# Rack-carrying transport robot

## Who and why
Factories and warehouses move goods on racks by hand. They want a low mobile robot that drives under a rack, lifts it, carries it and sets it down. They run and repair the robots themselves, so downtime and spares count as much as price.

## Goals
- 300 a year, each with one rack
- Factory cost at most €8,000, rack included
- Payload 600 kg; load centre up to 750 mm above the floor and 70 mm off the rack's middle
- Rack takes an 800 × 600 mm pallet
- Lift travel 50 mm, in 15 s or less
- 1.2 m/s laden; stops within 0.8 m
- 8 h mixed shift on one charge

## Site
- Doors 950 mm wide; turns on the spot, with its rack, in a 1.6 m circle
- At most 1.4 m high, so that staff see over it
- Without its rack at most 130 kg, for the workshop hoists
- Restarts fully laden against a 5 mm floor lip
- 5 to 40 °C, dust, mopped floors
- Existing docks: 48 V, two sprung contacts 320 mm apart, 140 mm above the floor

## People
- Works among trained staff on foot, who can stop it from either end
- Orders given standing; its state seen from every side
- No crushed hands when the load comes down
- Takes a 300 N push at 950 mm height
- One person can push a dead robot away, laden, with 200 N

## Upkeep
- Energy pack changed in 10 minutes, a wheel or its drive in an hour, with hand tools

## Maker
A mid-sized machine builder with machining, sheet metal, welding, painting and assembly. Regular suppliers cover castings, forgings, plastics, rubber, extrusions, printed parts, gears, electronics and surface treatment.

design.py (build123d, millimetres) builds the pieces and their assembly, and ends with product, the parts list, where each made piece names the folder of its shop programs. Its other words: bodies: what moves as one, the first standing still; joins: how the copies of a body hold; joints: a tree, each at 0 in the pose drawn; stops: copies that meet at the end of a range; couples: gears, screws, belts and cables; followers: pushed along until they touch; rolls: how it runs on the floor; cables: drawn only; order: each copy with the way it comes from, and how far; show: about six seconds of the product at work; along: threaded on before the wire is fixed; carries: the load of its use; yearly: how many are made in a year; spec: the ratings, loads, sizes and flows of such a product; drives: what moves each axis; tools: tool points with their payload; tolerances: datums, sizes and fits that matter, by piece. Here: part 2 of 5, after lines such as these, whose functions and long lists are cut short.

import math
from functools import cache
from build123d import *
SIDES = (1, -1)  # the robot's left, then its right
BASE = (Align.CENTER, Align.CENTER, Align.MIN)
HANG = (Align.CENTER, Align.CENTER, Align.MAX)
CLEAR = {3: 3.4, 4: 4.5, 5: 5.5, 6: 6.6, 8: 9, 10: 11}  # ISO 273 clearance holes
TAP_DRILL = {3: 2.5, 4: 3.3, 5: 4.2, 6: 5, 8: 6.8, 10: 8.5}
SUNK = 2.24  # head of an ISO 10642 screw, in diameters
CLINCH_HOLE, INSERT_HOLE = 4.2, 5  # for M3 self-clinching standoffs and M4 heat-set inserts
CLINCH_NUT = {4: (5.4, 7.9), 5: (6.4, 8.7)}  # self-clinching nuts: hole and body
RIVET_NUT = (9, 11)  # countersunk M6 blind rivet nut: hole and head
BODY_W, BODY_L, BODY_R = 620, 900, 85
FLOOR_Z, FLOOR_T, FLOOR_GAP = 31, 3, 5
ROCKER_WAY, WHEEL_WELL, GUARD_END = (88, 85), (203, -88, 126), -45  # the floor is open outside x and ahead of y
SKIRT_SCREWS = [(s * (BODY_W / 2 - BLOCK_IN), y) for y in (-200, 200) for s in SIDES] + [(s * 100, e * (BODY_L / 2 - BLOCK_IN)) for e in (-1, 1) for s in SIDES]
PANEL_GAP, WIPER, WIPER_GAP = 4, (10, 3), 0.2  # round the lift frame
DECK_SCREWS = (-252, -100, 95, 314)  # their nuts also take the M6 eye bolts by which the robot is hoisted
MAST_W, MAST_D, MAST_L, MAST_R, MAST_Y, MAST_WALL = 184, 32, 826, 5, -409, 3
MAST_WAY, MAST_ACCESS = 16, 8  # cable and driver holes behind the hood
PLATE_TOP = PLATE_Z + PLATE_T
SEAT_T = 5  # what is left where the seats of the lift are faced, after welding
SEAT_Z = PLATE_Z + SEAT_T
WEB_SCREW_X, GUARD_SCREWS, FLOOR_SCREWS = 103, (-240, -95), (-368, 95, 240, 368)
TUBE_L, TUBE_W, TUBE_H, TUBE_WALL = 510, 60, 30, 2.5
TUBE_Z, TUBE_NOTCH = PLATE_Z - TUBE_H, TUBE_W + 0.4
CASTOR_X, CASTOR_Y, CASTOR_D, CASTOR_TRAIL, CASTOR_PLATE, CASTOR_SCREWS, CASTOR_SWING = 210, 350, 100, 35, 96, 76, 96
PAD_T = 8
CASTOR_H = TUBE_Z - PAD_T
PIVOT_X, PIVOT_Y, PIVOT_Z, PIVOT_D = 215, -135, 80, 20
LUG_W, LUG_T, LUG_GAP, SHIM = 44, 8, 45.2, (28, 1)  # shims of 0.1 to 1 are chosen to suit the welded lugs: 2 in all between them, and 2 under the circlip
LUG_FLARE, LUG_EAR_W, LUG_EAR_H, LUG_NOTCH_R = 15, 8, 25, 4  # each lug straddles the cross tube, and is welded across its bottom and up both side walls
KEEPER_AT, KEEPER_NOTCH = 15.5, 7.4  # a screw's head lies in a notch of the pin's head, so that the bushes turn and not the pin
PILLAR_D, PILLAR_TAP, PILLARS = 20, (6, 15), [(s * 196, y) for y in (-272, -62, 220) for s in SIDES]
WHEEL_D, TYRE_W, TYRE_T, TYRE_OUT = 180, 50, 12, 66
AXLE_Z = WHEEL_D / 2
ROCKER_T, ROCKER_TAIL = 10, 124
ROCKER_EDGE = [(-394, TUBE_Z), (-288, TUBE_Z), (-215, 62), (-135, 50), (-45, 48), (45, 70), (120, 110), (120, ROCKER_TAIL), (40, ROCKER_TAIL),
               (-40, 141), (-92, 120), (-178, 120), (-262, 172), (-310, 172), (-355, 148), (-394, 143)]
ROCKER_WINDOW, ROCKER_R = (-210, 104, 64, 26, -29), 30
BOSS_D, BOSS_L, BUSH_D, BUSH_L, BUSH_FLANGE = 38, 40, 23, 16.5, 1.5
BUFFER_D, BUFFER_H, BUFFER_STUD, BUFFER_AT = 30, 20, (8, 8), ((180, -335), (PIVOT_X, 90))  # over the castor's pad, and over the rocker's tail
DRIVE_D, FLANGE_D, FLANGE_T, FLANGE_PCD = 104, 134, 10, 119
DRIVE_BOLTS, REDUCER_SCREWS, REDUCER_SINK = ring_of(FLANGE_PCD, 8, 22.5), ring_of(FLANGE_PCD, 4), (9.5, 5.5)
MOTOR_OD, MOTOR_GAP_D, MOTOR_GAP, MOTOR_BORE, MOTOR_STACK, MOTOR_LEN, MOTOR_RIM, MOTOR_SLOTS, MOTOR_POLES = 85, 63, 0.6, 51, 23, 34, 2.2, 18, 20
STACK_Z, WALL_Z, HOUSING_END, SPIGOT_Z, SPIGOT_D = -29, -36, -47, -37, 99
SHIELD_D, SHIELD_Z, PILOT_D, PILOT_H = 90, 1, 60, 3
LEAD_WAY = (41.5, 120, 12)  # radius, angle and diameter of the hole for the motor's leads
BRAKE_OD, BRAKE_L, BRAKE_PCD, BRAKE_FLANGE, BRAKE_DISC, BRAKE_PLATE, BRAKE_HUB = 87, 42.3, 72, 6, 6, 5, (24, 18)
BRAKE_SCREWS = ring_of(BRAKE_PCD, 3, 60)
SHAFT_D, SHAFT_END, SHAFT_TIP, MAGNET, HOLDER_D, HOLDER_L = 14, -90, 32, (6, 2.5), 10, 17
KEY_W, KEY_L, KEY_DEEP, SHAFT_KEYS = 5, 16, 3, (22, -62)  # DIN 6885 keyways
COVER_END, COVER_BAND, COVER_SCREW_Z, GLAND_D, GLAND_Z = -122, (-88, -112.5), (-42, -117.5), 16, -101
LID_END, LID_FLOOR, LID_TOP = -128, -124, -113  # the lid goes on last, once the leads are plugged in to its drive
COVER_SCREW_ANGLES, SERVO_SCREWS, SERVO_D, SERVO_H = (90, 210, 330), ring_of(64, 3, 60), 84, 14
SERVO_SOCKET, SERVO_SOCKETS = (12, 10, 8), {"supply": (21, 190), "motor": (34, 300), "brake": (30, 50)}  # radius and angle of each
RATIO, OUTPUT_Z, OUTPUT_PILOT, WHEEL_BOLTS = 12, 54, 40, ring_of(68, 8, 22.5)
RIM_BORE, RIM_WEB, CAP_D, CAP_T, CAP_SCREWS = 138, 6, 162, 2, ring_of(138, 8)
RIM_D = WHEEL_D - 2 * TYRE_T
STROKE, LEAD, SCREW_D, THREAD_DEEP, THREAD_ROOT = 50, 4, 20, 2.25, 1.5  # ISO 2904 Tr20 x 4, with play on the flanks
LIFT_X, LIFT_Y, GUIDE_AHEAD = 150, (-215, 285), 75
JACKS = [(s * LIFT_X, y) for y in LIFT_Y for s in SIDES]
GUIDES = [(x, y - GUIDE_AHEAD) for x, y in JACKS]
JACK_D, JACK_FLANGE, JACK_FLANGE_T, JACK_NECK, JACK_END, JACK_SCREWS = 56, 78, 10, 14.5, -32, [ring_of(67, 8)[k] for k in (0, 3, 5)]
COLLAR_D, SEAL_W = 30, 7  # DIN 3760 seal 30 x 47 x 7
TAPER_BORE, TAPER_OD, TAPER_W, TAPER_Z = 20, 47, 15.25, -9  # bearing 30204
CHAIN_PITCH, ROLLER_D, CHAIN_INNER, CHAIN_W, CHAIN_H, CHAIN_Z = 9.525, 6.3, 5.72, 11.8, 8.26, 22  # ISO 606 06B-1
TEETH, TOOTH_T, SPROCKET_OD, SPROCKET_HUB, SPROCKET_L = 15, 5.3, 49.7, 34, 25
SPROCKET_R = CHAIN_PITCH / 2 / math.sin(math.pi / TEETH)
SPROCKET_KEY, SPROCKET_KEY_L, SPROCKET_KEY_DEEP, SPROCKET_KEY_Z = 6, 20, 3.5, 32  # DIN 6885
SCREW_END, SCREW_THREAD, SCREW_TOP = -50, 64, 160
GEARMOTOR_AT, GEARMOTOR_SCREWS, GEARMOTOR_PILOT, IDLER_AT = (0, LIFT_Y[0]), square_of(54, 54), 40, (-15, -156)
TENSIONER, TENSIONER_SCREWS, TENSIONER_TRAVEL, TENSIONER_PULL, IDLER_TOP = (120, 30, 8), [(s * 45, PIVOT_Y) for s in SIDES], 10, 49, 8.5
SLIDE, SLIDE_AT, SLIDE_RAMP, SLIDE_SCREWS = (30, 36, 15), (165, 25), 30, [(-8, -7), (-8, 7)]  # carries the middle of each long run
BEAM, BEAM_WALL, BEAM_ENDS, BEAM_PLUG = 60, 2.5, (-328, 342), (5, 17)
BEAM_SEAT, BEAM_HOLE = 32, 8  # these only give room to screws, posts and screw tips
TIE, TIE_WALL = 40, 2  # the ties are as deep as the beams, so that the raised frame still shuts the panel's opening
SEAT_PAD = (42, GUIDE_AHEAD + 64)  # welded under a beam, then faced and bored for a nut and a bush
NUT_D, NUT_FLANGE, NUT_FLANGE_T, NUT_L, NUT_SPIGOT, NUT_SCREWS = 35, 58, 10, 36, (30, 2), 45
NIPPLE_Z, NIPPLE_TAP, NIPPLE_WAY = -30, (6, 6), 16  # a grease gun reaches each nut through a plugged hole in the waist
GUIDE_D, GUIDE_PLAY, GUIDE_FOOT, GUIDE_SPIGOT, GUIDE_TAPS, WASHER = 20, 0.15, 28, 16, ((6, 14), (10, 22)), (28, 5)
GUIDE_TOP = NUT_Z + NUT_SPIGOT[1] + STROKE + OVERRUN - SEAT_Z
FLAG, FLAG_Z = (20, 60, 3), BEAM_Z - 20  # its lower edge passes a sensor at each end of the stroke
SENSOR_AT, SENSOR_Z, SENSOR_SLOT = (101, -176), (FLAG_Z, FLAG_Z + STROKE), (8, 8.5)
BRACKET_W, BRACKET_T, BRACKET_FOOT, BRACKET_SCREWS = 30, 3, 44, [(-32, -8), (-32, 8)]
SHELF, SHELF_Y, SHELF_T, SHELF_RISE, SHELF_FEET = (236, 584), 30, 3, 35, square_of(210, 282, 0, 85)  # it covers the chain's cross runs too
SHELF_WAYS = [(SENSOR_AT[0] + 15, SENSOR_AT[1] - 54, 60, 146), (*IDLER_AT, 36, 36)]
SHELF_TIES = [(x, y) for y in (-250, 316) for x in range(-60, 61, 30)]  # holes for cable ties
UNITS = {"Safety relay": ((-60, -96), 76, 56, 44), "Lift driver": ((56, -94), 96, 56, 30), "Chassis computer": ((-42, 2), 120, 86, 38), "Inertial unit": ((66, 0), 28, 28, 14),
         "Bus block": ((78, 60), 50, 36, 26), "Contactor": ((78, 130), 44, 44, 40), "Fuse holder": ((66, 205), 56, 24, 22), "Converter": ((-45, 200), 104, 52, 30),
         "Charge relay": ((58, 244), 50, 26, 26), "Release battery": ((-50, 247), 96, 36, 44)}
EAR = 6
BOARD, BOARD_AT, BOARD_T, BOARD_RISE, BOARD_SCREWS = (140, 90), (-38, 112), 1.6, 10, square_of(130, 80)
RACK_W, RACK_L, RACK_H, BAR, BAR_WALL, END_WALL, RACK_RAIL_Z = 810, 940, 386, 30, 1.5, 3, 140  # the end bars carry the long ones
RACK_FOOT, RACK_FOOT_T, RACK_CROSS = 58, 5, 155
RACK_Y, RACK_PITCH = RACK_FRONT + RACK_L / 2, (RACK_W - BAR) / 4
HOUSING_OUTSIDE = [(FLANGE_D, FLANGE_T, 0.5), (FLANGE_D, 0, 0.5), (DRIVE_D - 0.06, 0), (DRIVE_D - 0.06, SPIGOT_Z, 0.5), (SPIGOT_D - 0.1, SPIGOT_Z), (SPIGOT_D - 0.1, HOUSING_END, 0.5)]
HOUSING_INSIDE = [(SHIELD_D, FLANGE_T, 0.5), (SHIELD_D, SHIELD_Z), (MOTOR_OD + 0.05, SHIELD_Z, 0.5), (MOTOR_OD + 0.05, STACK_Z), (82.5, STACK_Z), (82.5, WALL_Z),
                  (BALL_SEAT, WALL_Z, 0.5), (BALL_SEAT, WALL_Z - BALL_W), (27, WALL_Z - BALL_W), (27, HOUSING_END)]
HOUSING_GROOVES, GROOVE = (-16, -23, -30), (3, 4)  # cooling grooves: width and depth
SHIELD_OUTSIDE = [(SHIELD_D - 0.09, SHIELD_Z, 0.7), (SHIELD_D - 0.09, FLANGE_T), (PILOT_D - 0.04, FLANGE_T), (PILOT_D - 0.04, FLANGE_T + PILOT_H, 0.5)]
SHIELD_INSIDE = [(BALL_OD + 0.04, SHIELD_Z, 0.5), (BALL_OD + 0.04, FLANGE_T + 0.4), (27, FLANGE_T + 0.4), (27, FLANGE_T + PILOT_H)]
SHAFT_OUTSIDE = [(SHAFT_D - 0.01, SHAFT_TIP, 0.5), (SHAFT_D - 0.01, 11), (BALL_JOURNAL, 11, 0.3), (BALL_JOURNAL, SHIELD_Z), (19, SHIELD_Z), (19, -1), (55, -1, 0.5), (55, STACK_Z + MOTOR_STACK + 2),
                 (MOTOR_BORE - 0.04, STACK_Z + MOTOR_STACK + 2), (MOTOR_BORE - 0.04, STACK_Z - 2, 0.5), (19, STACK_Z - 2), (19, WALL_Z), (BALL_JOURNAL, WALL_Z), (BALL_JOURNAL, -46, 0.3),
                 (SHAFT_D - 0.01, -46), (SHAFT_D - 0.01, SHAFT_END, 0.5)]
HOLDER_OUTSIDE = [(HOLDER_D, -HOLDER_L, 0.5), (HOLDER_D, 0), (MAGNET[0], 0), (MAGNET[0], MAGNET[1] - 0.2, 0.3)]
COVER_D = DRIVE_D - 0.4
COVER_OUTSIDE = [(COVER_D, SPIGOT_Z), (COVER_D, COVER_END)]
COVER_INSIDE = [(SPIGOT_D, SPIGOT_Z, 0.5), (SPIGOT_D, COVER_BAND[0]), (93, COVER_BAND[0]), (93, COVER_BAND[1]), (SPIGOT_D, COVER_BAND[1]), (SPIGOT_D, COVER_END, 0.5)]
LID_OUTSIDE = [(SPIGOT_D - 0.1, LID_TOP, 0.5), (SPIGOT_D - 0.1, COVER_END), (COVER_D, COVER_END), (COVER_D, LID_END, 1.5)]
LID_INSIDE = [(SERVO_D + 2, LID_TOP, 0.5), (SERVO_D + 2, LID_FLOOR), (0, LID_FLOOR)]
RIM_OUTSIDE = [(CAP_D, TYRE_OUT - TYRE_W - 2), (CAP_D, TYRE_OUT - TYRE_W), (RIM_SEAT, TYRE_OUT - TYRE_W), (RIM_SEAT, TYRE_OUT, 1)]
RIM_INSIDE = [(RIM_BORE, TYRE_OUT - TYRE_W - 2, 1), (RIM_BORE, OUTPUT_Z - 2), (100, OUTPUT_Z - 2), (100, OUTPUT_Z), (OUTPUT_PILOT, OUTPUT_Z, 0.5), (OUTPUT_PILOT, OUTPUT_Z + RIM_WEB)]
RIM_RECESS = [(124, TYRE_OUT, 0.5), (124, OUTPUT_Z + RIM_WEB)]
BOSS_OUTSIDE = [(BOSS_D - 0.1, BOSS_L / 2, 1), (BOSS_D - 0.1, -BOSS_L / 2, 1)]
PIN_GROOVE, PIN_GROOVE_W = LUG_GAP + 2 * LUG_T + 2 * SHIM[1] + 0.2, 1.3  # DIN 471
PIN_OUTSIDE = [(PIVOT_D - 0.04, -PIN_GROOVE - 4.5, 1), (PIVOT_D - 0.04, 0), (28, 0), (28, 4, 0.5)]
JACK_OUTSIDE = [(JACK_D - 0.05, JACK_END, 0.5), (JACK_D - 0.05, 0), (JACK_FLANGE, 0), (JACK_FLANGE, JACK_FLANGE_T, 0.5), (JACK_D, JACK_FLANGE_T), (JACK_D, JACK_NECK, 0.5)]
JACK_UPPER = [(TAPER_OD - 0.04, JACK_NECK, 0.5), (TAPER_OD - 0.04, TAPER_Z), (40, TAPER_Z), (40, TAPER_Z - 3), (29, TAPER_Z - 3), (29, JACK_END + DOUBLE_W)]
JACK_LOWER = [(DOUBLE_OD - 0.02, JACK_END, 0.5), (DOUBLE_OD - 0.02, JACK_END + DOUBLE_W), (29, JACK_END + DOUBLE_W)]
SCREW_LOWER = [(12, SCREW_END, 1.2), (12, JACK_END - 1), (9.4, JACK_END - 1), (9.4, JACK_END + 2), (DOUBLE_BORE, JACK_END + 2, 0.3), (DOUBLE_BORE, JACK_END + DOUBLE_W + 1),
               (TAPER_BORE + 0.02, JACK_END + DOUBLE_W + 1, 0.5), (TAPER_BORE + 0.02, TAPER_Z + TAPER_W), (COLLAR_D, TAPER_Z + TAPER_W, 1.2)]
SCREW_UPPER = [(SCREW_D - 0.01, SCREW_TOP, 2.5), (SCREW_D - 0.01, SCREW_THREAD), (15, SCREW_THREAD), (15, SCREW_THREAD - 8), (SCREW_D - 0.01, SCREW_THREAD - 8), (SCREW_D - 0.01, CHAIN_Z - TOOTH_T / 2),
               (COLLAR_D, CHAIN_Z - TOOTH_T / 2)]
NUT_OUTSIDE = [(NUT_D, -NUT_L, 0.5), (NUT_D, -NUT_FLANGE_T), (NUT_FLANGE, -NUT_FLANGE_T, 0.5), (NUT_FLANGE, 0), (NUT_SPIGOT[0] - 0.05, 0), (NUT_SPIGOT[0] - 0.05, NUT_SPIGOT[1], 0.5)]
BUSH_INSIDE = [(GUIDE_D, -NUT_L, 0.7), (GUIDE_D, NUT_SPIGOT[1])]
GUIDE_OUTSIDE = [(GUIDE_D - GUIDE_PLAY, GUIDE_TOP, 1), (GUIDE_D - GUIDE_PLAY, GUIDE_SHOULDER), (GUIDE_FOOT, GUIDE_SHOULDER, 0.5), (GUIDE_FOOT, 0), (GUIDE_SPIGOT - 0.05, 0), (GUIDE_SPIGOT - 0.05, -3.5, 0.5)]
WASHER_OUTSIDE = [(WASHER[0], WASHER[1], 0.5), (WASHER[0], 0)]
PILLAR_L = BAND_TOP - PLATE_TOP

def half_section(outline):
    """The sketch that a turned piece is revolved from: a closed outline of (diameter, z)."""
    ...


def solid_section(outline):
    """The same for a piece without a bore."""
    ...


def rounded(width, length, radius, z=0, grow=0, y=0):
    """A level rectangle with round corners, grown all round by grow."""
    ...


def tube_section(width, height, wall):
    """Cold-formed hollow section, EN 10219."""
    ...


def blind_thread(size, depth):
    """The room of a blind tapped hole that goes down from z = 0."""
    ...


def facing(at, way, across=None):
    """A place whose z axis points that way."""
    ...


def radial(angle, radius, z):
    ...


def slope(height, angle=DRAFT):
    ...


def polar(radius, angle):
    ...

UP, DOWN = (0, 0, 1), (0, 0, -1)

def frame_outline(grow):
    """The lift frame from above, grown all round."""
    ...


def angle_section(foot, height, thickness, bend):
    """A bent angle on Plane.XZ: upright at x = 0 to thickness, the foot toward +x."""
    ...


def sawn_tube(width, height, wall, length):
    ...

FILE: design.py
def make_pivot_lug():
    seat, half, flare = TUBE_Z - PIVOT_Z, TUBE_W / 2 + LUG_EAR_W, math.radians(LUG_FLARE)
    x, y = LUG_W / 2 * math.cos(flare), -LUG_W / 2 * math.sin(flare)  # where a flank leaves the eye
    flank = [(x, y), (half, y + (half - x) / math.tan(flare)), (half, seat + LUG_EAR_H)]
    with BuildPart() as lug:
        with BuildSketch():
            Circle(LUG_W / 2)
            Polygon(*flank, *[(-u, v) for u, v in flank[::-1]], align=None)
            with Locations((0, seat)):
                RectangleRounded(TUBE_NOTCH, 2 * TUBE_H, LUG_NOTCH_R, align=(Align.CENTER, Align.MIN), mode=Mode.SUBTRACT)
        extrude(amount=LUG_T)
        Hole(PIVOT_D / 2)
        with Locations((0, KEEPER_AT)):
            Hole(2)
    return lug.part


def make_castor_pad():
    with BuildPart() as pad:
        extrude(rounded(CASTOR_PLATE, CASTOR_PLATE, 8), PAD_T)
        with GridLocations(CASTOR_SCREWS, CASTOR_SCREWS, 2, 2):
            Hole(4)
    return pad.part


FLOOR_CORNER = (CASTOR_X - CASTOR_SWING, CASTOR_Y - CASTOR_SWING)  # beyond it the castors swing


def floor_opening(x, front, rear):
    """An opening from x out past the left edge."""
    with BuildSketch() as opening:
        with Locations((x, front)):
            RectangleRounded(BODY_W / 2, rear - front, 10, align=(Align.MIN, Align.MIN))
    return opening.sketch


def make_floor_plate():
    x, y = FLOOR_CORNER
    with BuildPart() as floor:
        with BuildSketch():
            add(rounded(BODY_W, BODY_L, BODY_R, grow=-FLOOR_GAP))
            for opening in (floor_opening(x, -BODY_L, 0), floor_opening(x, y, BODY_L), floor_opening(ROCKER_WAY[0], -y - 1, ROCKER_WAY[1]), floor_opening(*WHEEL_WELL)):
                add([opening, opening.mirror(Plane.YZ)], mode=Mode.SUBTRACT)
        extrude(amount=FLOOR_T)
        with Locations(*[(s * WEB_SCREW_X, y) for y in FLOOR_SCREWS for s in SIDES]):
            Hole(CLEAR[5] / 2)
        with Locations(*SKIRT_SCREWS[2:]):
            Hole(CLEAR[4] / 2)
    return floor.part


def make_rocker_guard():
    """Shuts the floor under the left rocker, and turned over under the right one. With it off, the rocker and its wheels come out downward."""
    inner, front = ROCKER_WAY[0] + 1, -FLOOR_CORNER[1]
    with BuildPart() as guard:
        with BuildSketch():
            with Locations((inner, front)):
                RectangleRounded(BODY_W / 2 - FLOOR_GAP - inner, GUARD_END - front, 9, align=(Align.MIN, Align.MIN))
            add(floor_opening(*WHEEL_WELL), mode=Mode.SUBTRACT)
        extrude(amount=FLOOR_T / 2, both=True)
        with Locations(*[(WEB_SCREW_X, y) for y in GUARD_SCREWS]):
            Hole(CLEAR[5] / 2)
        with Locations(SKIRT_SCREWS[0]):
            Hole(CLEAR[4] / 2)
    return guard.part


def make_pillar():
    with BuildPart() as pillar:
        revolve(solid_section([(PILLAR_D, 0, 0.5), (PILLAR_D, PILLAR_L, 0.5)]), Axis.Z)
        with Locations(facing((0, 0, 0), DOWN), Pos(0, 0, PILLAR_L)):
            add(blind_thread(*PILLAR_TAP), mode=Mode.SUBTRACT)
    return pillar.part


def unit_screws(name):
    (x, y), length = UNITS[name][:2]
    return [(x + s * (length / 2 + EAR), y) for s in SIDES]


UNIT_SCREWS = [at for name in UNITS for at in unit_screws(name)]
BOARD_FEET = [(BOARD_AT[0] + x, BOARD_AT[1] + y) for x, y in BOARD_SCREWS]


def make_electronics_tray():
    with BuildPart() as shelf:
        with BuildSketch():
            add(rounded(*SHELF, 10, y=SHELF_Y))
            for x, y, width, length in SHELF_WAYS:  # for the sensor bracket and the idler's nut
                with Locations((x, y)):
                    RectangleRounded(width, length, 8, mode=Mode.SUBTRACT)
        extrude(amount=SHELF_T)
        for d, places in ((CLEAR[4], SHELF_FEET), (CLINCH_NUT[4][0], UNIT_SCREWS), (CLINCH_HOLE, BOARD_FEET), (5, SHELF_TIES), (SPROCKET_HUB + 6, [GEARMOTOR_AT]),
                          (12, TENSIONER_SCREWS)):  # the last pass the key that sets the chain
            with Locations(*places):
                Hole(d / 2)
    return shelf.part


def make_io_board():
    with BuildPart() as board:
        Box(*BOARD, BOARD_T, align=BASE)
        with Locations(*BOARD_SCREWS):
            Hole(1.6)
    return board.part


# ---------------------------------------------------------------- rockers and wheel drives

def make_rocker():
    """Lies flat, with its origin on the wheel's axle: x runs rearward and y up."""
    with BuildPart() as rocker:
        with BuildSketch() as outline:
            Polygon(*[(y, z - AXLE_Z) for y, z in ROCKER_EDGE], align=None)
            fillet(outline.vertices().filter_by(lambda v: ROCKER_EDGE[0][0] + 1 < v.X < 0), ROCKER_R)
            Circle(FLANGE_D / 2)
            with Locations(Location((ROCKER_WINDOW[0], ROCKER_WINDOW[1] - AXLE_Z), ROCKER_WINDOW[4])):
                SlotOverall(*ROCKER_WINDOW[2:4], mode=Mode.SUBTRACT)
        extrude(amount=ROCKER_T / 2, both=True)
        Hole(DRIVE_D / 2)
        with Locations(*DRIVE_BOLTS):
            Hole(CLEAR[6] / 2)
        with Locations((PIVOT_Y, PIVOT_Z - AXLE_Z)):
            Hole(BOSS_D / 2)
    return rocker.part


def make_rocker_boss():
    with BuildPart() as boss:
        revolve(solid_section(BOSS_OUTSIDE), Axis.Z)
        Hole(BUSH_D / 2)
    return boss.part


def make_pivot_pin():
    with BuildPart() as pin:
        revolve(solid_section(PIN_OUTSIDE), Axis.Z)
        revolve(half_section([(CLIP_GROOVE, -PIN_GROOVE), (22, -PIN_GROOVE), (22, -PIN_GROOVE - PIN_GROOVE_W), (CLIP_GROOVE, -PIN_GROOVE - PIN_GROOVE_W)]), Axis.Z, mode=Mode.SUBTRACT)
        with Locations((KEEPER_AT, 0)):
            Hole(KEEPER_NOTCH / 2)
    return pin.part


def make_stator_housing():
    with BuildPart() as housing:
        revolve(half_section(HOUSING_OUTSIDE + HOUSING_INSIDE[::-1]), Axis.Z)
        for z in HOUSING_GROOVES:
            root = DRIVE_D - 2 * GROOVE[1]
            revolve(half_section([(root, z), (FLANGE_D, z), (FLANGE_D, z - GROOVE[0]), (root, z - GROOVE[0])]), Axis.Z, mode=Mode.SUBTRACT)
        with Locations(*[(x, y, FLANGE_T / 2) for x, y in DRIVE_BOLTS]):
            Hole(CLEAR[6] / 2, FLANGE_T / 2)
        with Locations(*[facing((x, y, 0), DOWN) for x, y in REDUCER_SCREWS]):
            Cylinder(CLEAR[5] / 2, FLANGE_T, align=HANG, mode=Mode.SUBTRACT)
            Cylinder(REDUCER_SINK[0] / 2, REDUCER_SINK[1], align=HANG, mode=Mode.SUBTRACT)
        with Locations(*[facing((x, y, HOUSING_END), DOWN) for x, y in BRAKE_SCREWS]):
            Cylinder(2, WALL_Z - HOUSING_END, align=HANG, mode=Mode.SUBTRACT)
        with Locations(*[radial(a, SPIGOT_D / 2, COVER_SCREW_Z[0]) for a in COVER_SCREW_ANGLES]):
            add(blind_thread(3, 7), mode=Mode.SUBTRACT)
        with Locations((*polar(*LEAD_WAY[:2]), HOUSING_END)):  # way out for the motor's leads
            Hole(LEAD_WAY[2] / 2, WALL_Z - HOUSING_END + 1)
    return housing.part


def make_bearing_shield():
    with BuildPart() as shield:
        revolve(half_section(SHIELD_OUTSIDE + SHIELD_INSIDE[::-1]), Axis.Z)
    return shield.part


def keyway(length, width, radius, deep, z):
    """The sketch of a keyway's floor, on the +x side of a shaft along z."""
    with BuildSketch(Plane(origin=(radius - deep, 0, z), x_dir=UP, z_dir=(1, 0, 0))) as floor:
        SlotOverall(length, width)
    return floor.sketch


def make_rotor_shaft():
    with BuildPart() as shaft:
        revolve(solid_section(SHAFT_OUTSIDE), Axis.Z)
        for z in SHAFT_KEYS:
            extrude(keyway(KEY_L, KEY_W, SHAFT_D / 2, KEY_DEEP, z), KEY_W, mode=Mode.SUBTRACT)
        with Locations((0, 0, SHAFT_END)):  # seat of the magnet's holder
            Hole(MAGNET[0] / 2 + 0.025, MAGNET[1])
    return shaft.part


def make_magnet_holder():
    """Keeps the encoder's magnet away from the steel shaft, which would short its field."""
    with BuildPart() as holder:
        revolve(solid_section(HOLDER_OUTSIDE), Axis.Z)
        with Locations((0, 0, -HOLDER_L)):
            Hole(MAGNET[0] / 2 + 0.025, MAGNET[1])
    return holder.part


COVER_SCREWS = [radial(a, COVER_D / 2, z) for z in COVER_SCREW_Z for a in COVER_SCREW_ANGLES]
LID_SCREWS = [radial(a, SPIGOT_D / 2, COVER_SCREW_Z[1]) for a in COVER_SCREW_ANGLES]


def make_drive_cover():
    with BuildPart() as cover:
        revolve(half_section(COVER_OUTSIDE + COVER_INSIDE[::-1]), Axis.Z)
        with Locations(*COVER_SCREWS):
            Hole(CLEAR[3] / 2, 4)
        with Locations(radial(0, DRIVE_D / 2, GLAND_Z)):
            Hole(GLAND_D / 2, 8)  # M16 x 1.5 for the cable gland
    return cover.part


def make_drive_lid():
    with BuildPart() as lid:
        revolve(half_section(LID_OUTSIDE + [(0, LID_END)] + LID_INSIDE[::-1]), Axis.Z)
        with Locations(*LID_SCREWS):
            Hole(1.5, 8)
        with Locations(*[(x, y, LID_END) for x, y in SERVO_SCREWS]):
            Hole(CLEAR[3] / 2, 6)
    return lid.part


def make_wheel_rim():
    with BuildPart() as rim:
        revolve(half_section(RIM_OUTSIDE + RIM_RECESS + RIM_INSIDE[::-1]), Axis.Z)
        with Locations(*WHEEL_BOLTS):
            Hole(CLEAR[6] / 2)
        with Locations(*[(x, y, TYRE_OUT) for x, y in CAP_SCREWS]):
            add(blind_thread(3, 7), mode=Mode.SUBTRACT)
    return rim.part


def make_wheel_cap():
    with BuildPart() as cap:
        Cylinder(CAP_D / 2, CAP_T, align=BASE)
        with Locations(*CAP_SCREWS):
            Hole(CLEAR[3] / 2)
    return cap.part


# ---------------------------------------------------------------- lift

def make_jack_housing():
    with BuildPart() as housing:
        revolve(half_section(JACK_OUTSIDE + JACK_UPPER + JACK_LOWER[-2::-1]), Axis.Z)
        with Locations(*JACK_SCREWS):
            Hole(2.5)
    return housing.part


def thread_groove(crest, root, start, end):
    """Turns of a right-hand trapezoidal groove from diameter crest to root, which crosses the +x side at z = start."""
    mouth = crest - math.copysign(0.6, root - crest)
    wide = THREAD_ROOT + abs(mouth - root) * math.tan(math.radians(15))
    section = half_section([(root, -THREAD_ROOT / 2), (root, THREAD_ROOT / 2), (mouth, wide / 2), (mouth, -wide / 2)])
    turn = Solid.sweep(section.face(), Edge.make_helix(LEAD, LEAD, root / 2), is_frenet=True)
    return [Pos(0, 0, z) * turn for z in range(start, end, LEAD)]


def make_lift_screw():
    with BuildPart() as screw:
        revolve(solid_section(SCREW_LOWER + SCREW_UPPER[::-1]), Axis.Z)
        extrude(keyway(SPROCKET_KEY_L, SPROCKET_KEY, SCREW_D / 2, SPROCKET_KEY_DEEP, SPROCKET_KEY_Z), SPROCKET_KEY, mode=Mode.SUBTRACT)
        for turn in thread_groove(SCREW_D, SCREW_D - 2 * THREAD_DEEP, SCREW_THREAD - LEAD, SCREW_TOP + 2):
            add(turn, mode=Mode.SUBTRACT)
    return screw.part


def flanged_sleeve(inside):
    with BuildPart() as sleeve:
        revolve(half_section(NUT_OUTSIDE + inside[::-1]), Axis.Z)
        with GridLocations(0, NUT_SCREWS, 1, 2):
            Hole(CLEAR[5] / 2)
    return sleeve.part


NIPPLE = radial(0, NUT_D / 2, NIPPLE_Z)


def make_lift_nut():
    bore = SCREW_D - LEAD
    with BuildPart() as nut:
        add(flanged_sleeve([(bore, -NUT_L), (bore, NUT_SPIGOT[1])]))
        for turn in thread_groove(bore, bore + 2 * THREAD_DEEP, -NUT_L - 2 * LEAD, NUT_SPIGOT[1] + 2):
            add(turn, mode=Mode.SUBTRACT)
        with Locations(NIPPLE):
            Hole(NIPPLE_TAP[0] / 2, NIPPLE_TAP[1])
            Hole(TAP_DRILL[NIPPLE_TAP[0]] / 2, NUT_D / 2)
    return nut.part


def make_guide_bush():
    return flanged_sleeve(BUSH_INSIDE)


def make_guide_post():
    with BuildPart() as post:
        revolve(solid_section(GUIDE_OUTSIDE), Axis.Z)
        with Locations((0, 0, GUIDE_TOP)):
            add(blind_thread(*GUIDE_TAPS[0]), mode=Mode.SUBTRACT)
        with Locations(facing((0, 0, GUIDE_OUTSIDE[-1][1]), DOWN)):
            add(blind_thread(*GUIDE_TAPS[1]), mode=Mode.SUBTRACT)
    return post.part


def make_stop_washer():
    with BuildPart() as washer:
        revolve(solid_section(WASHER_OUTSIDE), Axis.Z)
        with Locations((0, 0, WASHER[1])):
            CounterSinkHole(CLEAR[6] / 2, SUNK * 6 / 2, counter_sink_angle=90)
    return washer.part


BEAM_SEATS = sorted({y for _, y in JACKS + GUIDES})
BEAM_BOLTS = [y + s * NUT_SCREWS / 2 for y in BEAM_SEATS for s in SIDES]
PAD_BORES = [(0, s * GUIDE_AHEAD / 2) for s in SIDES]
PAD_TAPS = [(x, y + s * NUT_SCREWS / 2) for x, y in PAD_BORES for s in SIDES]

def make_lift_beam():
    """Runs along y, with its underside on z = 0."""
    with BuildPart() as beam:
        extrude(Location((0, BEAM_ENDS[1], BEAM / 2), (90, 0, 0)) * tube_section(BEAM, BEAM, BEAM_WALL), BEAM_ENDS[1] - BEAM_ENDS[0])
        with Locations(*[(0, y, 0) for y in BEAM_SEATS]):
            Hole(BEAM_SEAT / 2)
        with Locations(*[(0, y, 0) for y in BEAM_BOLTS]):
            Hole(BEAM_HOLE / 2, 2 * BEAM_WALL)
        with Locations(*[(0, y, BEAM) for y in DECK_SCREWS]):
            CounterSinkHole(RIVET_NUT[0] / 2, RIVET_NUT[1] / 2, 2 * BEAM_WALL, counter_sink_angle=90)
    return beam.part


def make_lift_tie():
    return sawn_tube(TIE, BEAM, TIE_WALL, 2 * LIFT_X - BEAM)


def make_seat_pad():
    """Its welded side lies on z = 0, and its faced side looks up."""
    with BuildPart() as pad:
        extrude(rounded(*SEAT_PAD, 6), SEAT_T)
        for d, places in ((NUT_SPIGOT[0], PAD_BORES), (5, PAD_TAPS)):
            with Locations(*places):
                Hole(d / 2)
    return pad.part


def make_tensioner():
    """The origin lies under the idler."""
    slots = [(x - IDLER_AT[0], y - IDLER_AT[1]) for x, y in TENSIONER_SCREWS]
    with BuildPart() as arm:
        with BuildSketch():
            with Locations((-IDLER_AT[0], slots[0][1])):
                RectangleRounded(*TENSIONER[:2], 8)
            SlotCenterPoint((0, slots[0][1] / 2), (0, 0), TENSIONER[1] + 2)
            with Locations(*slots):
                SlotCenterToCenter(TENSIONER_TRAVEL, 6, rotation=TENSIONER_PULL, mode=Mode.SUBTRACT)
        extrude(amount=TENSIONER[2])
        with Locations(facing((0, 0, 0), DOWN)):
            CounterSinkHole(CLEAR[10] / 2, SUNK * 10 / 2, counter_sink_angle=90)
    return arm.part


def make_chain_slide():
    width, length, height = SLIDE
    foot, top = (length / 2 + s * slope(height / 2, SLIDE_RAMP) for s in SIDES)
    with BuildPart() as slide:
        with BuildSketch(Plane.YZ):
            Polygon((-foot, 0), (foot, 0), (top, height), (-top, height), align=None)
        extrude(amount=width / 2, both=True)
        with Locations(*SLIDE_SCREWS):
            Hole(CLEAR[4] / 2)
    return slide.part


def make_sensor_flag():
    with BuildPart() as flag:
        extrude(rounded(*FLAG[:2], 2, y=FLAG[1] / 2), FLAG[2])
    return flag.part


BRACKET_H = SENSOR_Z[1] + 15 - PLATE_TOP


def make_sensor_bracket():
    with BuildPart() as bracket:
        extrude(angle_section(BRACKET_FOOT, BRACKET_H, BRACKET_T, BRACKET_T), BRACKET_W / 2, both=True)
        with Locations(*[(-x, y, 0) for x, y in BRACKET_SCREWS]):
            Hole(CLEAR[5] / 2, 2 * BRACKET_T)
        with BuildSketch(Plane.YZ):  # each sensor is set in its slot
            with Locations(*[(0, z - PLATE_TOP) for z in SENSOR_Z]):
                SlotCenterToCenter(*SENSOR_SLOT, rotation=90)
        extrude(amount=BRACKET_T, mode=Mode.SUBTRACT)
    return bracket.part


# ---------------------------------------------------------------- rack

def mitred_bar(length, wall):
    """A bar along z whose long side is toward +x."""
    with BuildPart() as bar:
        extrude(tube_section(BAR, BAR, wall), length / 2, both=True)
        for end in SIDES:
            split(bisect_by=Plane(origin=(0, 0, end * (length - BAR) / 2), z_dir=(-1, 0, end)), keep=Keep.BOTTOM)
    return bar.part


def make_rack_side_bar():
    return mitred_bar(RACK_L, BAR_WALL)


def make_rack_end_bar():
    return mitred_bar(RACK_W, END_WALL)


def make_rack_long_bar():
    return sawn_tube(BAR, BAR, BAR_WALL, RACK_L - 2 * BAR)


def make_rack_cross_bar():
    return sawn_tube(BAR, BAR, BAR_WALL, RACK_PITCH - BAR)


def make_rack_leg():
    return sawn_tube(BAR, BAR, BAR_WALL, RACK_H - BAR - RACK_FOOT_T)


def make_rack_foot():
    with BuildPart() as foot:
        extrude(rounded(RACK_FOOT, RACK_FOOT, 3), RACK_FOOT_T)
        Hole(4)  # vents the leg
    return foot.part


# ---------------------------------------------------------------- bought: fasteners

def socket(size, top):
    with BuildSketch(Plane.XY.offset(top)) as hexagon:
        RegularPolygon(size / 2, 6, major_radius=False)
    return hexagon.sketch


def screw_of(head, size, length, key):
    """A screw from the outline of its head, top first."""
    tip = 0.12 * size
    with BuildPart() as screw:
        revolve(solid_section([*head, (size, head[-1][1]), (size, -length, tip)] if head[-1][0] > size else [*head, (size, -length, tip)]), Axis.Z)
        extrude(socket(key, head[0][1]), -0.4 * size, mode=Mode.SUBTRACT)
    return screw.part


def cap_screw(size, length):
    head, key = {4: (7, 3), 5: (8.5, 4), 6: (10, 5), 8: (13, 6), 10: (16, 8)}[size]
    return screw_of([(head, size, 0.1 * size), (head, 0)], size, length, key)


def button_screw(size, length):
    head, high, key = {3: (5.7, 1.65, 2), 4: (7.6, 2.2, 2.5), 5: (9.5, 2.75, 3), 6: (10.5, 3.3, 4)}[size]
    return screw_of([(0.5 * head, high), (0.85 * head, 0.5 * high), (head, 0.15 * high), (head, 0)], size, length, key)


def sunk_screw(size, length):
    return screw_of([(SUNK * size, 0), (size, (1 - SUNK) * size / 2)], size, length, {5: 3, 6: 4, 10: 6}[size])


def tapping_screw(size, length):
    with BuildPart() as screw:
        revolve(solid_section([(1.25 * size, 0.83 * size), (1.9 * size, 0.48 * size), (1.9 * size, 0), (size, 0), (size, 0.8 * size - length), (0.2 * size, -length)]), Axis.Z)
    return screw.part


def set_screw(size, length):
    return screw_of([(size, 0)], size, length, size / 2)


def hex_nut(size, flats, high):
    edge = min(0.06 * flats, 0.2 * high)
    with BuildPart() as nut:
        extrude(socket(flats, 0), high)
        revolve(half_section([(size, 0), (1.16 * flats, 0, edge), (1.16 * flats, high, edge), (size, high)]), Axis.Z, mode=Mode.INTERSECT)
    return nut.part


def sleeve(bore, outside, low, high):
    with BuildPart() as ring:
        revolve(half_section([(bore, low), (outside, low), (outside, high), (bore, high)]), Axis.Z)
    return ring.part


def lock_nut(size, flats, high, collar):
    with BuildPart() as nut:
        add(hex_nut(size, flats, high))
        revolve(half_section([(size, high), (0.94 * flats, high), (0.8 * flats, high + collar), (size, high + collar)]), Axis.Z)
    return nut.part


def clinch_nut(size):
    shank, body = CLINCH_NUT[size]
    with BuildPart() as nut:
        revolve(half_section([(size, -0.9), (shank, -0.9), (shank, 0), (body, 0), (body, 2), (size, 2)]), Axis.Z)
    return nut.part


def make_rivet_nut():
    """As set, with its neck folded to a collar behind the wall."""
    (body, head), collar = RIVET_NUT, -BEAM_WALL - 1.5
    with BuildPart() as nut:
        revolve(half_section([(7.2, 0), (head, 0), (body, (body - head) / 2), (body, -BEAM_WALL), (12, -BEAM_WALL), (12, collar), (body, collar), (body, -13, 0.4), (6, -13), (6, -6), (7.2, -6)]), Axis.Z)
    return nut.part


def standoff(size, flats):
    with BuildPart() as post:
        extrude(socket(flats, 0), SHELF_RISE)
        Cylinder(size / 2, 6, align=HANG)
        with Locations((0, 0, SHELF_RISE)):
            Hole(size / 2, 9)
    return post.part


def parallel_key(width, length):
    with BuildPart() as key:
        with BuildSketch():
            SlotOverall(length, width)
        extrude(amount=width)
        chamfer(key.faces().sort_by(Axis.Z)[0].edges() + key.faces().sort_by(Axis.Z)[-1].edges(), 0.3)
    return key.part


CLIP_T = 1.2  # ring thickness
CLIP_LUG = 4  # height of the lugs, across the ring
CLIP_B = 2.6  # ring's width opposite the gap
CLIP_HOLE = 2  # plier holes
CLIP_WIDE = 4  # width of a lug, along the ring
CLIP_GROOVE = 19  # groove diameter
CLIP_GAP = 3.6  # gap between the lugs, fitted


def make_clip_ring():
    inner = CLIP_GROOVE / 2  # it sits on the groove's floor
    across = CLIP_GAP / 2 + CLIP_WIDE / 2  # from the middle to a plier hole
    with BuildPart() as ring:
        with BuildSketch() as flat:
            with Locations((0, 0.2 * CLIP_B)):
                Circle(inner + 0.8 * CLIP_B)  # off centre: the ring thins towards its lugs
            with Locations((-across, -0.6 * inner), (across, -0.6 * inner)):
                Rectangle(CLIP_WIDE, inner + CLIP_LUG, align=(Align.CENTER, Align.MAX))
            Circle(inner + CLIP_LUG, mode=Mode.INTERSECT)
            Circle(inner, mode=Mode.SUBTRACT)
            Rectangle(CLIP_GAP, inner + 2 * CLIP_LUG, align=(Align.CENTER, Align.MAX), mode=Mode.SUBTRACT)
            fillet(flat.vertices(), 0.15 * CLIP_B)
            down = math.sqrt((inner + CLIP_LUG - CLIP_HOLE) ** 2 - across**2)
            with Locations((-across, -down), (across, -down)):
                Circle(CLIP_HOLE / 2, mode=Mode.SUBTRACT)  # for the pliers
        extrude(amount=CLIP_T)
    return ring.part


def make_gland():
    with BuildPart() as gland:
        revolve(solid_section([(GLAND_D, -8), (GLAND_D, 0), (15.2, 0), (15.2, 5.5), (21.2, 5.5), (21.2, 19), (15.2, 25)]), Axis.Z)
        extrude(socket(19, 0), 3.5)
        Hole(4.6)
    return gland.part


GREASE_D = 6  # thread, major diameter
GREASE_DEEP = 5.5  # length of the thread
GREASE_AF = 7  # hexagon, across flats
GREASE_BODY = 3  # height of the hexagon
GREASE_ANGLE = 0  # the head's lean from the thread's axis
GREASE_Z = 3  # height at which the head's axis leaves the thread's
GREASE_OUT = 0  # along the head's axis to its foot
GREASE_HEAD = 6.5  # diameter of the head's bead, which the coupler grips


def make_grease_nipple():
    lean = math.radians(GREASE_ANGLE)
    along = (math.sin(lean), 0, math.cos(lean))
    with BuildPart() as nipple:
        Cylinder(GREASE_D / 2, GREASE_DEEP, align=(Align.CENTER, Align.CENTER, Align.MAX))
        chamfer(nipple.edges().group_by(Axis.Z)[0], 0.6)
        with BuildSketch():
            RegularPolygon(GREASE_AF / 2, 6, major_radius=False, rotation=30)  # a flat faces +x
        extrude(amount=GREASE_BODY)
        with BuildSketch(Plane(origin=(0, 0, GREASE_Z), x_dir=(along[2], 0, -along[0]), z_dir=(0, -1, 0))):  # half the head
            f = GREASE_OUT
            Polygon((0, 0), (3, 0), (3, f), (2.45, f + 1.4), (2.45, f + 2.8), (GREASE_HEAD / 2, f + 3.8), (GREASE_HEAD / 2, f + 4.9), (1.6, f + 7.5), (0, f + 7.5), align=None)
        revolve(axis=Axis((0, 0, GREASE_Z), along))
        with Locations(Plane(origin=(0, 0, GREASE_Z), x_dir=(along[2], 0, -along[0]), z_dir=along).offset(GREASE_OUT + 7.5)):
            Cylinder(1, 1, mode=Mode.SUBTRACT)
            with Locations((0, 0, -0.9)):
                Sphere(0.9)  # the ball that closes it
        with Locations((0, 0, -GREASE_DEEP)):
            Cylinder(1.25, GREASE_DEEP + GREASE_Z, align=(Align.CENTER, Align.CENTER, Align.MIN), mode=Mode.SUBTRACT)
    return nipple.part


BLANK_HOLE = 16  # hole in the panel
BLANK_HEAD = 20  # head diameter
BLANK_TALL = 1.5  # head height above the panel
BLANK_CROWN = 0.3  # how much of that is domed
BLANK_DEEP = 9  # depth behind the panel's front
BLANK_PANEL_MIN = 0.8  # thinnest panel
BLANK_PANEL_MAX = 3.2  # thickest panel
BLANK_WALL = 1.14  # finger thickness
BLANK_FINGERS = 6  # fingers


def make_blank_plug():
    ball = (BLANK_HEAD ** 2 / 4 + BLANK_CROWN ** 2) / (2 * BLANK_CROWN)
    shank, barb = BLANK_HOLE / 2 - 0.05, BLANK_HOLE / 2 + 0.2 + BLANK_HOLE * 0.01
    with BuildPart() as plug:
        with Locations((0, 0, BLANK_TALL / 2)):
            Cylinder(BLANK_HEAD / 2, BLANK_TALL)
        with Locations((0, 0, BLANK_TALL - ball)):
            Sphere(ball, mode=Mode.INTERSECT)  # the head's crown
        with Locations((0, 0, -BLANK_DEEP / 2)):
            Cylinder(shank - 0.5, BLANK_DEEP)
        with Locations((0, 0, -BLANK_PANEL_MIN / 4)):
            Cylinder(shank, BLANK_PANEL_MIN / 2)
        with Locations((0, 0, -(BLANK_PANEL_MIN / 2 + BLANK_PANEL_MAX + 0.6) / 2)):
            Cone(barb, shank, BLANK_PANEL_MAX + 0.6 - BLANK_PANEL_MIN / 2)  # long ramp: wedges behind thin and thick panels
        with Locations((0, 0, -(BLANK_PANEL_MAX + 0.6 + BLANK_DEEP) / 2)):
            Cone(shank - 0.5, barb, BLANK_DEEP - BLANK_PANEL_MAX - 0.6)
        with Locations((0, 0, -BLANK_DEEP / 2)):
            Cylinder(shank - BLANK_WALL, BLANK_DEEP, mode=Mode.SUBTRACT)
        with Locations((0, 0, -BLANK_DEEP / 2 - 0.4)):
            with PolarLocations(BLANK_HOLE / 2, BLANK_FINGERS):
                Box(BLANK_HOLE * 0.5, 0.8 + BLANK_HOLE * 0.06, BLANK_DEEP - 0.8, mode=Mode.SUBTRACT)  # slots between the fingers
    return plug.part


def make_cable_bush():
    with BuildPart() as bush:
        revolve(half_section([(12.5, 1.5), (19, 1.5), (19, 0), (MAST_WAY, 0), (MAST_WAY, -MAST_WALL), (MAST_WAY + 0.8, -MAST_WALL), (15, -7), (12.5, -7)]), Axis.Z)
    return bush.part


def make_beam_plug():
    head, deep = BEAM_PLUG
    inside = BEAM - 2 * BEAM_WALL
    with BuildPart() as plug:
        extrude(rounded(BEAM, BEAM, 2 * BEAM_WALL), head)
        fillet(plug.edges().group_by(Axis.Z)[-1], 2)
        extrude(rounded(inside, inside, BEAM_WALL), -deep)
        extrude(rounded(inside, inside, BEAM_WALL, grow=-2), -deep, mode=Mode.SUBTRACT)
    return plug.part


def make_wiper_strip():
    with BuildPart() as wiper:
        extrude(frame_outline(WIPER[0]), WIPER[1])
        extrude(frame_outline(WIPER_GAP), WIPER[1], mode=Mode.SUBTRACT)
    return wiper.part


# ---------------------------------------------------------------- bought: bearings and drive parts

def inner_ring(bore, outside, width):
    with BuildPart() as ring:
        revolve(half_section([(bore, 0, 0.3), (outside, 0), (outside, width), (bore, width, 0.3)]), Axis.Z)
    return ring.part


def outer_ring(inside, outside, width):
    """With its balls and seals, which stand a little back from its faces."""
    seal, land = inside + 0.1, outside - 4.5
    with BuildPart() as ring:
        revolve(half_section([(seal, 0.3), (land, 0.3), (land, 0), (outside, 0, 0.3), (outside, width, 0.3), (land, width), (land, width - 0.3), (seal, width - 0.3)]), Axis.Z)
    return ring.part


def make_jack_seal():
    """Its closed side is on z = 0; the lip runs on the screw's collar."""
    with BuildPart() as seal:
        revolve(half_section([(COLLAR_D + 3, 0), (TAPER_OD, 0, 0.6), (TAPER_OD, SEAL_W, 0.6), (TAPER_OD - 4.5, SEAL_W), (TAPER_OD - 4.5, 2), (COLLAR_D + 4.5, 2),
                              (COLLAR_D + 4.5, SEAL_W - 0.4), (COLLAR_D + 3, SEAL_W - 0.4), (COLLAR_D, SEAL_W - 2)]), Axis.Z)
    return seal.part


TAPER_B = 14  # width of the inner ring
TAPER_CW = 12  # width of the outer ring
TAPER_RI = 1  # inner ring: corner radius at the back, smallest
TAPER_RO = 1.0  # outer ring: corner radius at the back, smallest
TAPER_ROLLER = 6.3  # roller diameter, middle
TAPER_N = 14  # rollers
TAPER_ANGLE = 13.134  # outer raceway from the axis
TAPER_LEAN = 11.067  # roller axis from the shaft's axis
TAPER_APEX = -77.809  # height where the cones meet
TAPER_S = 87.262  # from there to the roller's middle


def make_taper_outer_ring():
    slope = math.tan(math.radians(TAPER_ANGLE))
    with BuildPart() as ring:
        Cylinder(TAPER_OD / 2, TAPER_CW, align=(Align.CENTER, Align.CENTER, Align.MIN))
        fillet(ring.edges().filter_by(GeomType.CIRCLE).sort_by(Axis.Z)[0], TAPER_RO)
        Cone(0.04 - TAPER_APEX * slope, 0.04 + (TAPER_CW - TAPER_APEX) * slope, TAPER_CW, align=(Align.CENTER, Align.CENTER, Align.MIN), mode=Mode.SUBTRACT)
    return ring.part


def make_taper_inner_ring():
    half = math.radians(TAPER_ANGLE - TAPER_LEAN)  # the roller's own taper
    slope = math.tan(math.radians(TAPER_LEAN) - half)
    long = 0.68 * TAPER_B
    low, high = TAPER_W - 0.87 * TAPER_B, TAPER_W - 0.19 * TAPER_B  # the raceway lies between two ribs
    r_low, r_high = (low - TAPER_APEX) * slope + 0.05, (high - TAPER_APEX) * slope + 0.05
    cage = (TAPER_BORE + TAPER_OD) / 4 + 0.2 * TAPER_ROLLER
    flare = 0.41 * TAPER_B * math.tan(math.radians(TAPER_LEAN))
    with BuildPart() as ring:
        with Locations((0, 0, (low + high) / 2)):
            Cone(cage - flare, cage + flare, 0.82 * TAPER_B)
            Cone(cage - flare - 0.12 * TAPER_ROLLER, cage + flare - 0.12 * TAPER_ROLLER, 0.82 * TAPER_B, mode=Mode.SUBTRACT)
        with Locations(*[Rot(0, 0, 360 * k / TAPER_N) * Pos(0, 0, TAPER_APEX) * Rot(0, TAPER_LEAN, 0) * Pos(0, 0, TAPER_S) for k in range(TAPER_N)]):
            Cone((TAPER_S - long / 2) * math.tan(half), (TAPER_S + long / 2) * math.tan(half), long)
        with BuildSketch(Plane.XZ):
            Polygon((TAPER_BORE / 2, TAPER_W - TAPER_B), (r_low + 0.12 * TAPER_ROLLER, TAPER_W - TAPER_B), (r_low + 0.12 * TAPER_ROLLER, low), (r_low, low), (r_high, high),
                    (r_high + 0.35 * TAPER_ROLLER, high), (r_high + 0.35 * TAPER_ROLLER, TAPER_W), (TAPER_BORE / 2, TAPER_W), align=None)
        revolve(axis=Axis.Z)
        fillet(ring.edges().filter_by(GeomType.CIRCLE).group_by(Axis.Z)[-1].sort_by(SortBy.RADIUS)[0], TAPER_RI)
    return ring.part


def make_pivot_bush():
    with BuildPart() as bush:
        revolve(half_section([(PIVOT_D, BUSH_FLANGE), (30, BUSH_FLANGE), (30, 0), (BUSH_D, 0), (BUSH_D, BUSH_FLANGE - BUSH_L, 0.4), (PIVOT_D, BUSH_FLANGE - BUSH_L)]), Axis.Z)
    return bush.part


def make_bump_stop():
    with BuildPart() as buffer:
        revolve(solid_section([(BUFFER_D, BUFFER_H), (BUFFER_D, 0), (BUFFER_STUD[0], 0), (BUFFER_STUD[0], -BUFFER_STUD[1])]), Axis.Z)
    return buffer.part


def make_motor_stator():
    """Laminations with their end windings."""
    tall = (MOTOR_LEN - MOTOR_STACK) / 2
    outer, inner = MOTOR_OD - 2 * MOTOR_RIM, MOTOR_GAP_D + 2.6
    with BuildPart() as stator:
        revolve(half_section([(MOTOR_GAP_D, 0), (inner, 0), (inner, -tall, 1.5), (outer, -tall, 1.5), (outer, 0), (MOTOR_OD, 0, 0.3), (MOTOR_OD, MOTOR_STACK), (outer, MOTOR_STACK),
                              (outer, MOTOR_STACK + tall, 1.5), (inner, MOTOR_STACK + tall, 1.5), (inner, MOTOR_STACK), (MOTOR_GAP_D, MOTOR_STACK)]), Axis.Z)
        with PolarLocations(MOTOR_GAP_D / 2, MOTOR_SLOTS):
            Box(2.4, 1.2, MOTOR_STACK, align=BASE, mode=Mode.SUBTRACT)
    return stator.part


def make_motor_rotor():
    outer = MOTOR_GAP_D - 2 * MOTOR_GAP
    with BuildPart() as rotor:
        revolve(half_section([(MOTOR_BORE, -2), (outer, -2), (outer, MOTOR_STACK + 2), (MOTOR_BORE, MOTOR_STACK + 2, 0.5)]), Axis.Z)
        with PolarLocations(outer / 2, MOTOR_POLES):  # between the magnets
            Box(5, 0.5, 3 * MOTOR_STACK, mode=Mode.SUBTRACT)
    return rotor.part


def keyed_bore(bore, key, over):
    with BuildSketch() as hole:
        Circle(bore / 2)
        Rectangle(bore / 2 + over, key, align=(Align.MIN, Align.CENTER))
    return hole.sketch


def make_brake_body():
    """Flange, spacer sleeves, armature and coil body."""
    with BuildPart() as body:
        add(sleeve(BRAKE_HUB[0] + 1, BRAKE_OD, 0, BRAKE_FLANGE))
        add(sleeve(BRAKE_HUB[0] + 1, BRAKE_OD - 1, BRAKE_FLANGE + BRAKE_DISC + 0.4, BRAKE_FLANGE + BRAKE_DISC + BRAKE_PLATE))
        add(sleeve(BRAKE_HUB[0] + 1, BRAKE_OD, BRAKE_FLANGE + BRAKE_DISC + BRAKE_PLATE + 0.2, BRAKE_L))
        with Locations(*BRAKE_SCREWS):
            Cylinder(4, BRAKE_L / 2, align=BASE)
            Hole(2.15)
    return body.part


def make_brake_rotor():
    with BuildPart() as rotor:
        with Locations((0, 0, BRAKE_FLANGE + 0.2)):
            Cylinder(BRAKE_PCD / 2 - 5, BRAKE_DISC, align=BASE)
            Cylinder(BRAKE_HUB[0] / 2, BRAKE_HUB[1], align=BASE)
        extrude(keyed_bore(SHAFT_D, KEY_W, 2.3), BRAKE_L, mode=Mode.SUBTRACT)
    return rotor.part


REDUCER_FLANGE = 22


def make_reducer_case():
    with BuildPart() as case:
        revolve(half_section([(PILOT_D, FLANGE_T, 0.5), (FLANGE_D, FLANGE_T, 0.5), (FLANGE_D, REDUCER_FLANGE, 0.5), (106, REDUCER_FLANGE), (106, 48, 1), (76, 48), (76, 34),
                              (25, 34), (25, FLANGE_T + PILOT_H + 0.2), (PILOT_D, FLANGE_T + PILOT_H + 0.2)]), Axis.Z)
        for size, places in ((6, DRIVE_BOLTS), (5, REDUCER_SCREWS)):
            with Locations(*places):
                Hole(size / 2)
    return case.part


def make_reducer_sun():
    with BuildPart() as sun:
        with Locations((0, 0, FLANGE_T + PILOT_H + 0.5)):
            Cylinder(12.4, 20, align=BASE)
        extrude(keyed_bore(SHAFT_D, KEY_W, 2.3), OUTPUT_Z, mode=Mode.SUBTRACT)
    return sun.part


def make_reducer_output():
    with BuildPart() as output:
        revolve(solid_section([(75.95, 34.05), (75.95, 48.3), (90, 48.3), (90, OUTPUT_Z, 0.5), (OUTPUT_PILOT - 0.03, OUTPUT_Z), (OUTPUT_PILOT - 0.03, OUTPUT_Z + 4, 0.5)]), Axis.Z)
        with Locations(*[(x, y, OUTPUT_Z) for x, y in WHEEL_BOLTS]):
            Hole(3, 13)
    return output.part


def make_servo_drive():
    """Heat plate on z = 0, the boards above it with three keyed sockets, and the encoder chip in a collar that keeps the leads off the magnet."""
    with BuildPart() as servo:
        revolve(solid_section([(SERVO_D, 0), (SERVO_D, 7), (SERVO_D - 14, 7), (SERVO_D - 14, SERVO_H - 2), (SERVO_D - 2, SERVO_H - 2), (SERVO_D - 2, SERVO_H)]), Axis.Z)
        add(sleeve(HOLDER_D + 4, HOLDER_D + 7, SERVO_H, SHAFT_END - LID_FLOOR - 1.5))
        with Locations((0, 0, SERVO_H)):
            Box(6, 6, 1.5, align=BASE)
        with Locations(*[Location((*polar(r, angle), SERVO_H), (0, 0, angle)) for r, angle in SERVO_SOCKETS.values()]):
            Box(*SERVO_SOCKET, align=BASE)
        with Locations(*SERVO_SCREWS):
            Hole(1.5, 7)
    return servo.part


def make_tyre():
    with BuildPart() as tyre:
        revolve(half_section([(RIM_D, 0, 1), (WHEEL_D, 0), (WHEEL_D, TYRE_W), (RIM_D, TYRE_W, 1)]), Axis.Z)
        fillet(tyre.edges().filter_by(GeomType.CIRCLE).group_by(SortBy.RADIUS)[-1], 5)
    return tyre.part


CASTOR_AXLE = (0, CASTOR_TRAIL, CASTOR_D / 2 - CASTOR_H)


def make_castor_plate():
    with BuildPart() as plate:
        extrude(rounded(CASTOR_PLATE, CASTOR_PLATE, 8), -5)
        revolve(solid_section([(72, -5), (72, -11, 2), (20, -11), (20, -17), (32, -17), (32, -20)]), Axis.Z)
        with GridLocations(CASTOR_SCREWS, CASTOR_SCREWS, 2, 2):
            Hole(CLEAR[8] / 2)
    return plate.part


def make_castor_fork():
    with BuildPart() as fork:
        revolve(half_section([(20.1, -11.05), (72, -11.05, 1), (72, -25, 2), (0, -25), (0, -20.5), (33, -20.5), (33, -16.95), (20.1, -16.95)]), Axis.Z)
        with BuildSketch(Plane.YZ):
            Polygon((-26, -24), (CASTOR_TRAIL - 11, CASTOR_AXLE[2] - 9), (CASTOR_TRAIL + 14, CASTOR_AXLE[2]), (32, -24), align=None)
            with Locations(CASTOR_AXLE[1:]):
                Circle(15)
                Circle(6.03, mode=Mode.SUBTRACT)
        extrude(amount=7, both=True)
    return fork.part


def make_castor_wheels():
    """Twin wheels on one axle along z."""
    half = [(0, 28), (20, 28), (20, 25), (80, 25), (80, 27), (CASTOR_D, 27, 2), (CASTOR_D, 8, 2), (22, 8), (22, 7.1), (12, 7.1)]
    with BuildPart() as wheels:
        revolve(half_section(half + [(d, -z, *rest) for d, z, *rest in half[::-1]]), Axis.Z)
    return wheels.part


def tooth_gap():
    seat, flank = 0.505 * 6.35, 0.12 * 6.35 * (TEETH + 2)
    t = math.radians(70 - 45 / TEETH)
    end = (SPROCKET_R - seat * math.cos(t), seat * math.sin(t))
    fx, fy = SPROCKET_R - (seat + flank) * math.cos(t), (seat + flank) * math.sin(t)
    far, r = math.hypot(fx, fy), SPROCKET_OD / 2 + 0.3
    turn = math.atan2(fy, fx) - math.acos((far ** 2 + r ** 2 - flank ** 2) / (2 * far * r))
    tip = (r * math.cos(turn), r * math.sin(turn))
    with BuildSketch() as gap:
        with BuildLine():
            ThreePointArc(end, (SPROCKET_R - seat, 0), (end[0], -end[1]))
            Polyline((end[0], -end[1]), (tip[0], -tip[1]), (r + 1, -tip[1]), (r + 1, tip[1]), tip, end)
        make_face()
    return gap.sketch


@cache
def toothed_wheel():
    with BuildPart() as wheel:
        with BuildSketch():
            Circle(SPROCKET_OD / 2)
            with PolarLocations(0, TEETH):
                add(tooth_gap(), mode=Mode.SUBTRACT)
        extrude(amount=TOOTH_T / 2, both=True)
    return wheel.part


def make_sprocket():
    with BuildPart() as sprocket:
        add(toothed_wheel())
        Cylinder(SPROCKET_HUB / 2, SPROCKET_L - TOOTH_T / 2, align=BASE)
        extrude(keyed_bore(SCREW_D, SPROCKET_KEY, 2.8), SPROCKET_L, both=True, mode=Mode.SUBTRACT)
        with Locations(radial(0, SPROCKET_HUB / 2, SPROCKET_L / 2)):
            Hole(2.5, 6)
    return sprocket.part


def make_idler():
    with BuildPart() as idler:
        add(toothed_wheel())
        Cylinder(SPROCKET_HUB / 2, 9)
        Hole(11.03)
    return idler.part


def make_idler_hub():
    foot = PLATE_TOP + TENSIONER[2] - SEAT_Z - CHAIN_Z
    with BuildPart() as hub:
        revolve(half_section([(10.2, foot), (26, foot), (26, -4.55), (22, -4.55), (22, 4.55), (26, 4.55), (26, IDLER_TOP), (10.2, IDLER_TOP)]), Axis.Z)
    return hub.part


# the wheels that the chain passes, counter-clockwise; it runs round the back of the idler
CHAIN_WHEELS = [(JACKS[1], 1), (IDLER_AT, -1), (GEARMOTOR_AT, 1), (JACKS[0], 1), (JACKS[2], 1), (JACKS[3], 1)]


def chain_headings():
    """The chain's heading as it leaves each wheel, and the straight run to the next."""
    runs = []
    for (a, p), (b, q) in zip(CHAIN_WHEELS, CHAIN_WHEELS[1:] + CHAIN_WHEELS[:1]):
        far, off = math.dist(a, b), (q - p) * SPROCKET_R
        runs.append((math.atan2(b[1] - a[1], b[0] - a[0]) - math.asin(off / far), math.sqrt(far ** 2 - off ** 2)))
    return runs


def chain_point(wheel, heading, out=0):
    (x, y), hand = wheel
    return (x + (hand * SPROCKET_R + out) * math.sin(heading), y - (hand * SPROCKET_R + out) * math.cos(heading))


@cache
def chain_layout():
    """The middle of each roller, the turn of each wheel that brings a tooth gap under a roller, and the length in pitches."""
    runs, tooth, rollers, turns, along = chain_headings(), 2 * math.pi / TEETH, [], {}, -0.25  # timed so that the four nuts stand level
    for k, wheel in enumerate(CHAIN_WHEELS):
        comes, (goes, run), hand = runs[k - 1][0], runs[k], wheel[1]
        wrap = (hand * (goes - comes)) % (2 * math.pi) / tooth
        turns[wheel[0]] = math.remainder(math.degrees(comes + hand * (math.ceil(along) - along) * tooth) - 90 * hand, 360 / TEETH)
        rollers += [chain_point(wheel, comes + hand * (n - along) * tooth) for n in range(math.ceil(along), math.ceil(along + wrap))]
        along += wrap
        x, y = chain_point(wheel, goes)
        rollers += [(x + (n - along) * CHAIN_PITCH * math.cos(goes), y + (n - along) * CHAIN_PITCH * math.sin(goes)) for n in range(math.ceil(along), math.ceil(along + run / CHAIN_PITCH))]
        along += run / CHAIN_PITCH
    return rollers[:round(along)], turns, along


def chain_edge(out):
    runs = chain_headings()
    with BuildSketch() as edge:
        with BuildLine():
            for k, wheel in enumerate(CHAIN_WHEELS):
                comes, goes = runs[k - 1][0], runs[k][0]
                middle = comes + wheel[1] * ((wheel[1] * (goes - comes)) % (2 * math.pi)) / 2
                ThreePointArc(*[chain_point(wheel, heading, out) for heading in (comes, middle, goes)])
                Line(chain_point(wheel, goes, out), chain_point(CHAIN_WHEELS[(k + 1) % len(runs)], goes, out))
        make_face()
    return edge.sketch


def make_chain():
    with BuildPart() as chain:
        with BuildSketch(Plane.XY.offset(CHAIN_INNER / 2), Plane.XY.offset(-CHAIN_W / 2)):
            add(chain_edge(CHAIN_H / 2))
            add(chain_edge(-CHAIN_H / 2), mode=Mode.SUBTRACT)
        extrude(amount=(CHAIN_W - CHAIN_INNER) / 2)
        with Locations(*chain_layout()[0]):
            Cylinder(ROLLER_D / 2, CHAIN_INNER + 1)
    return chain.part
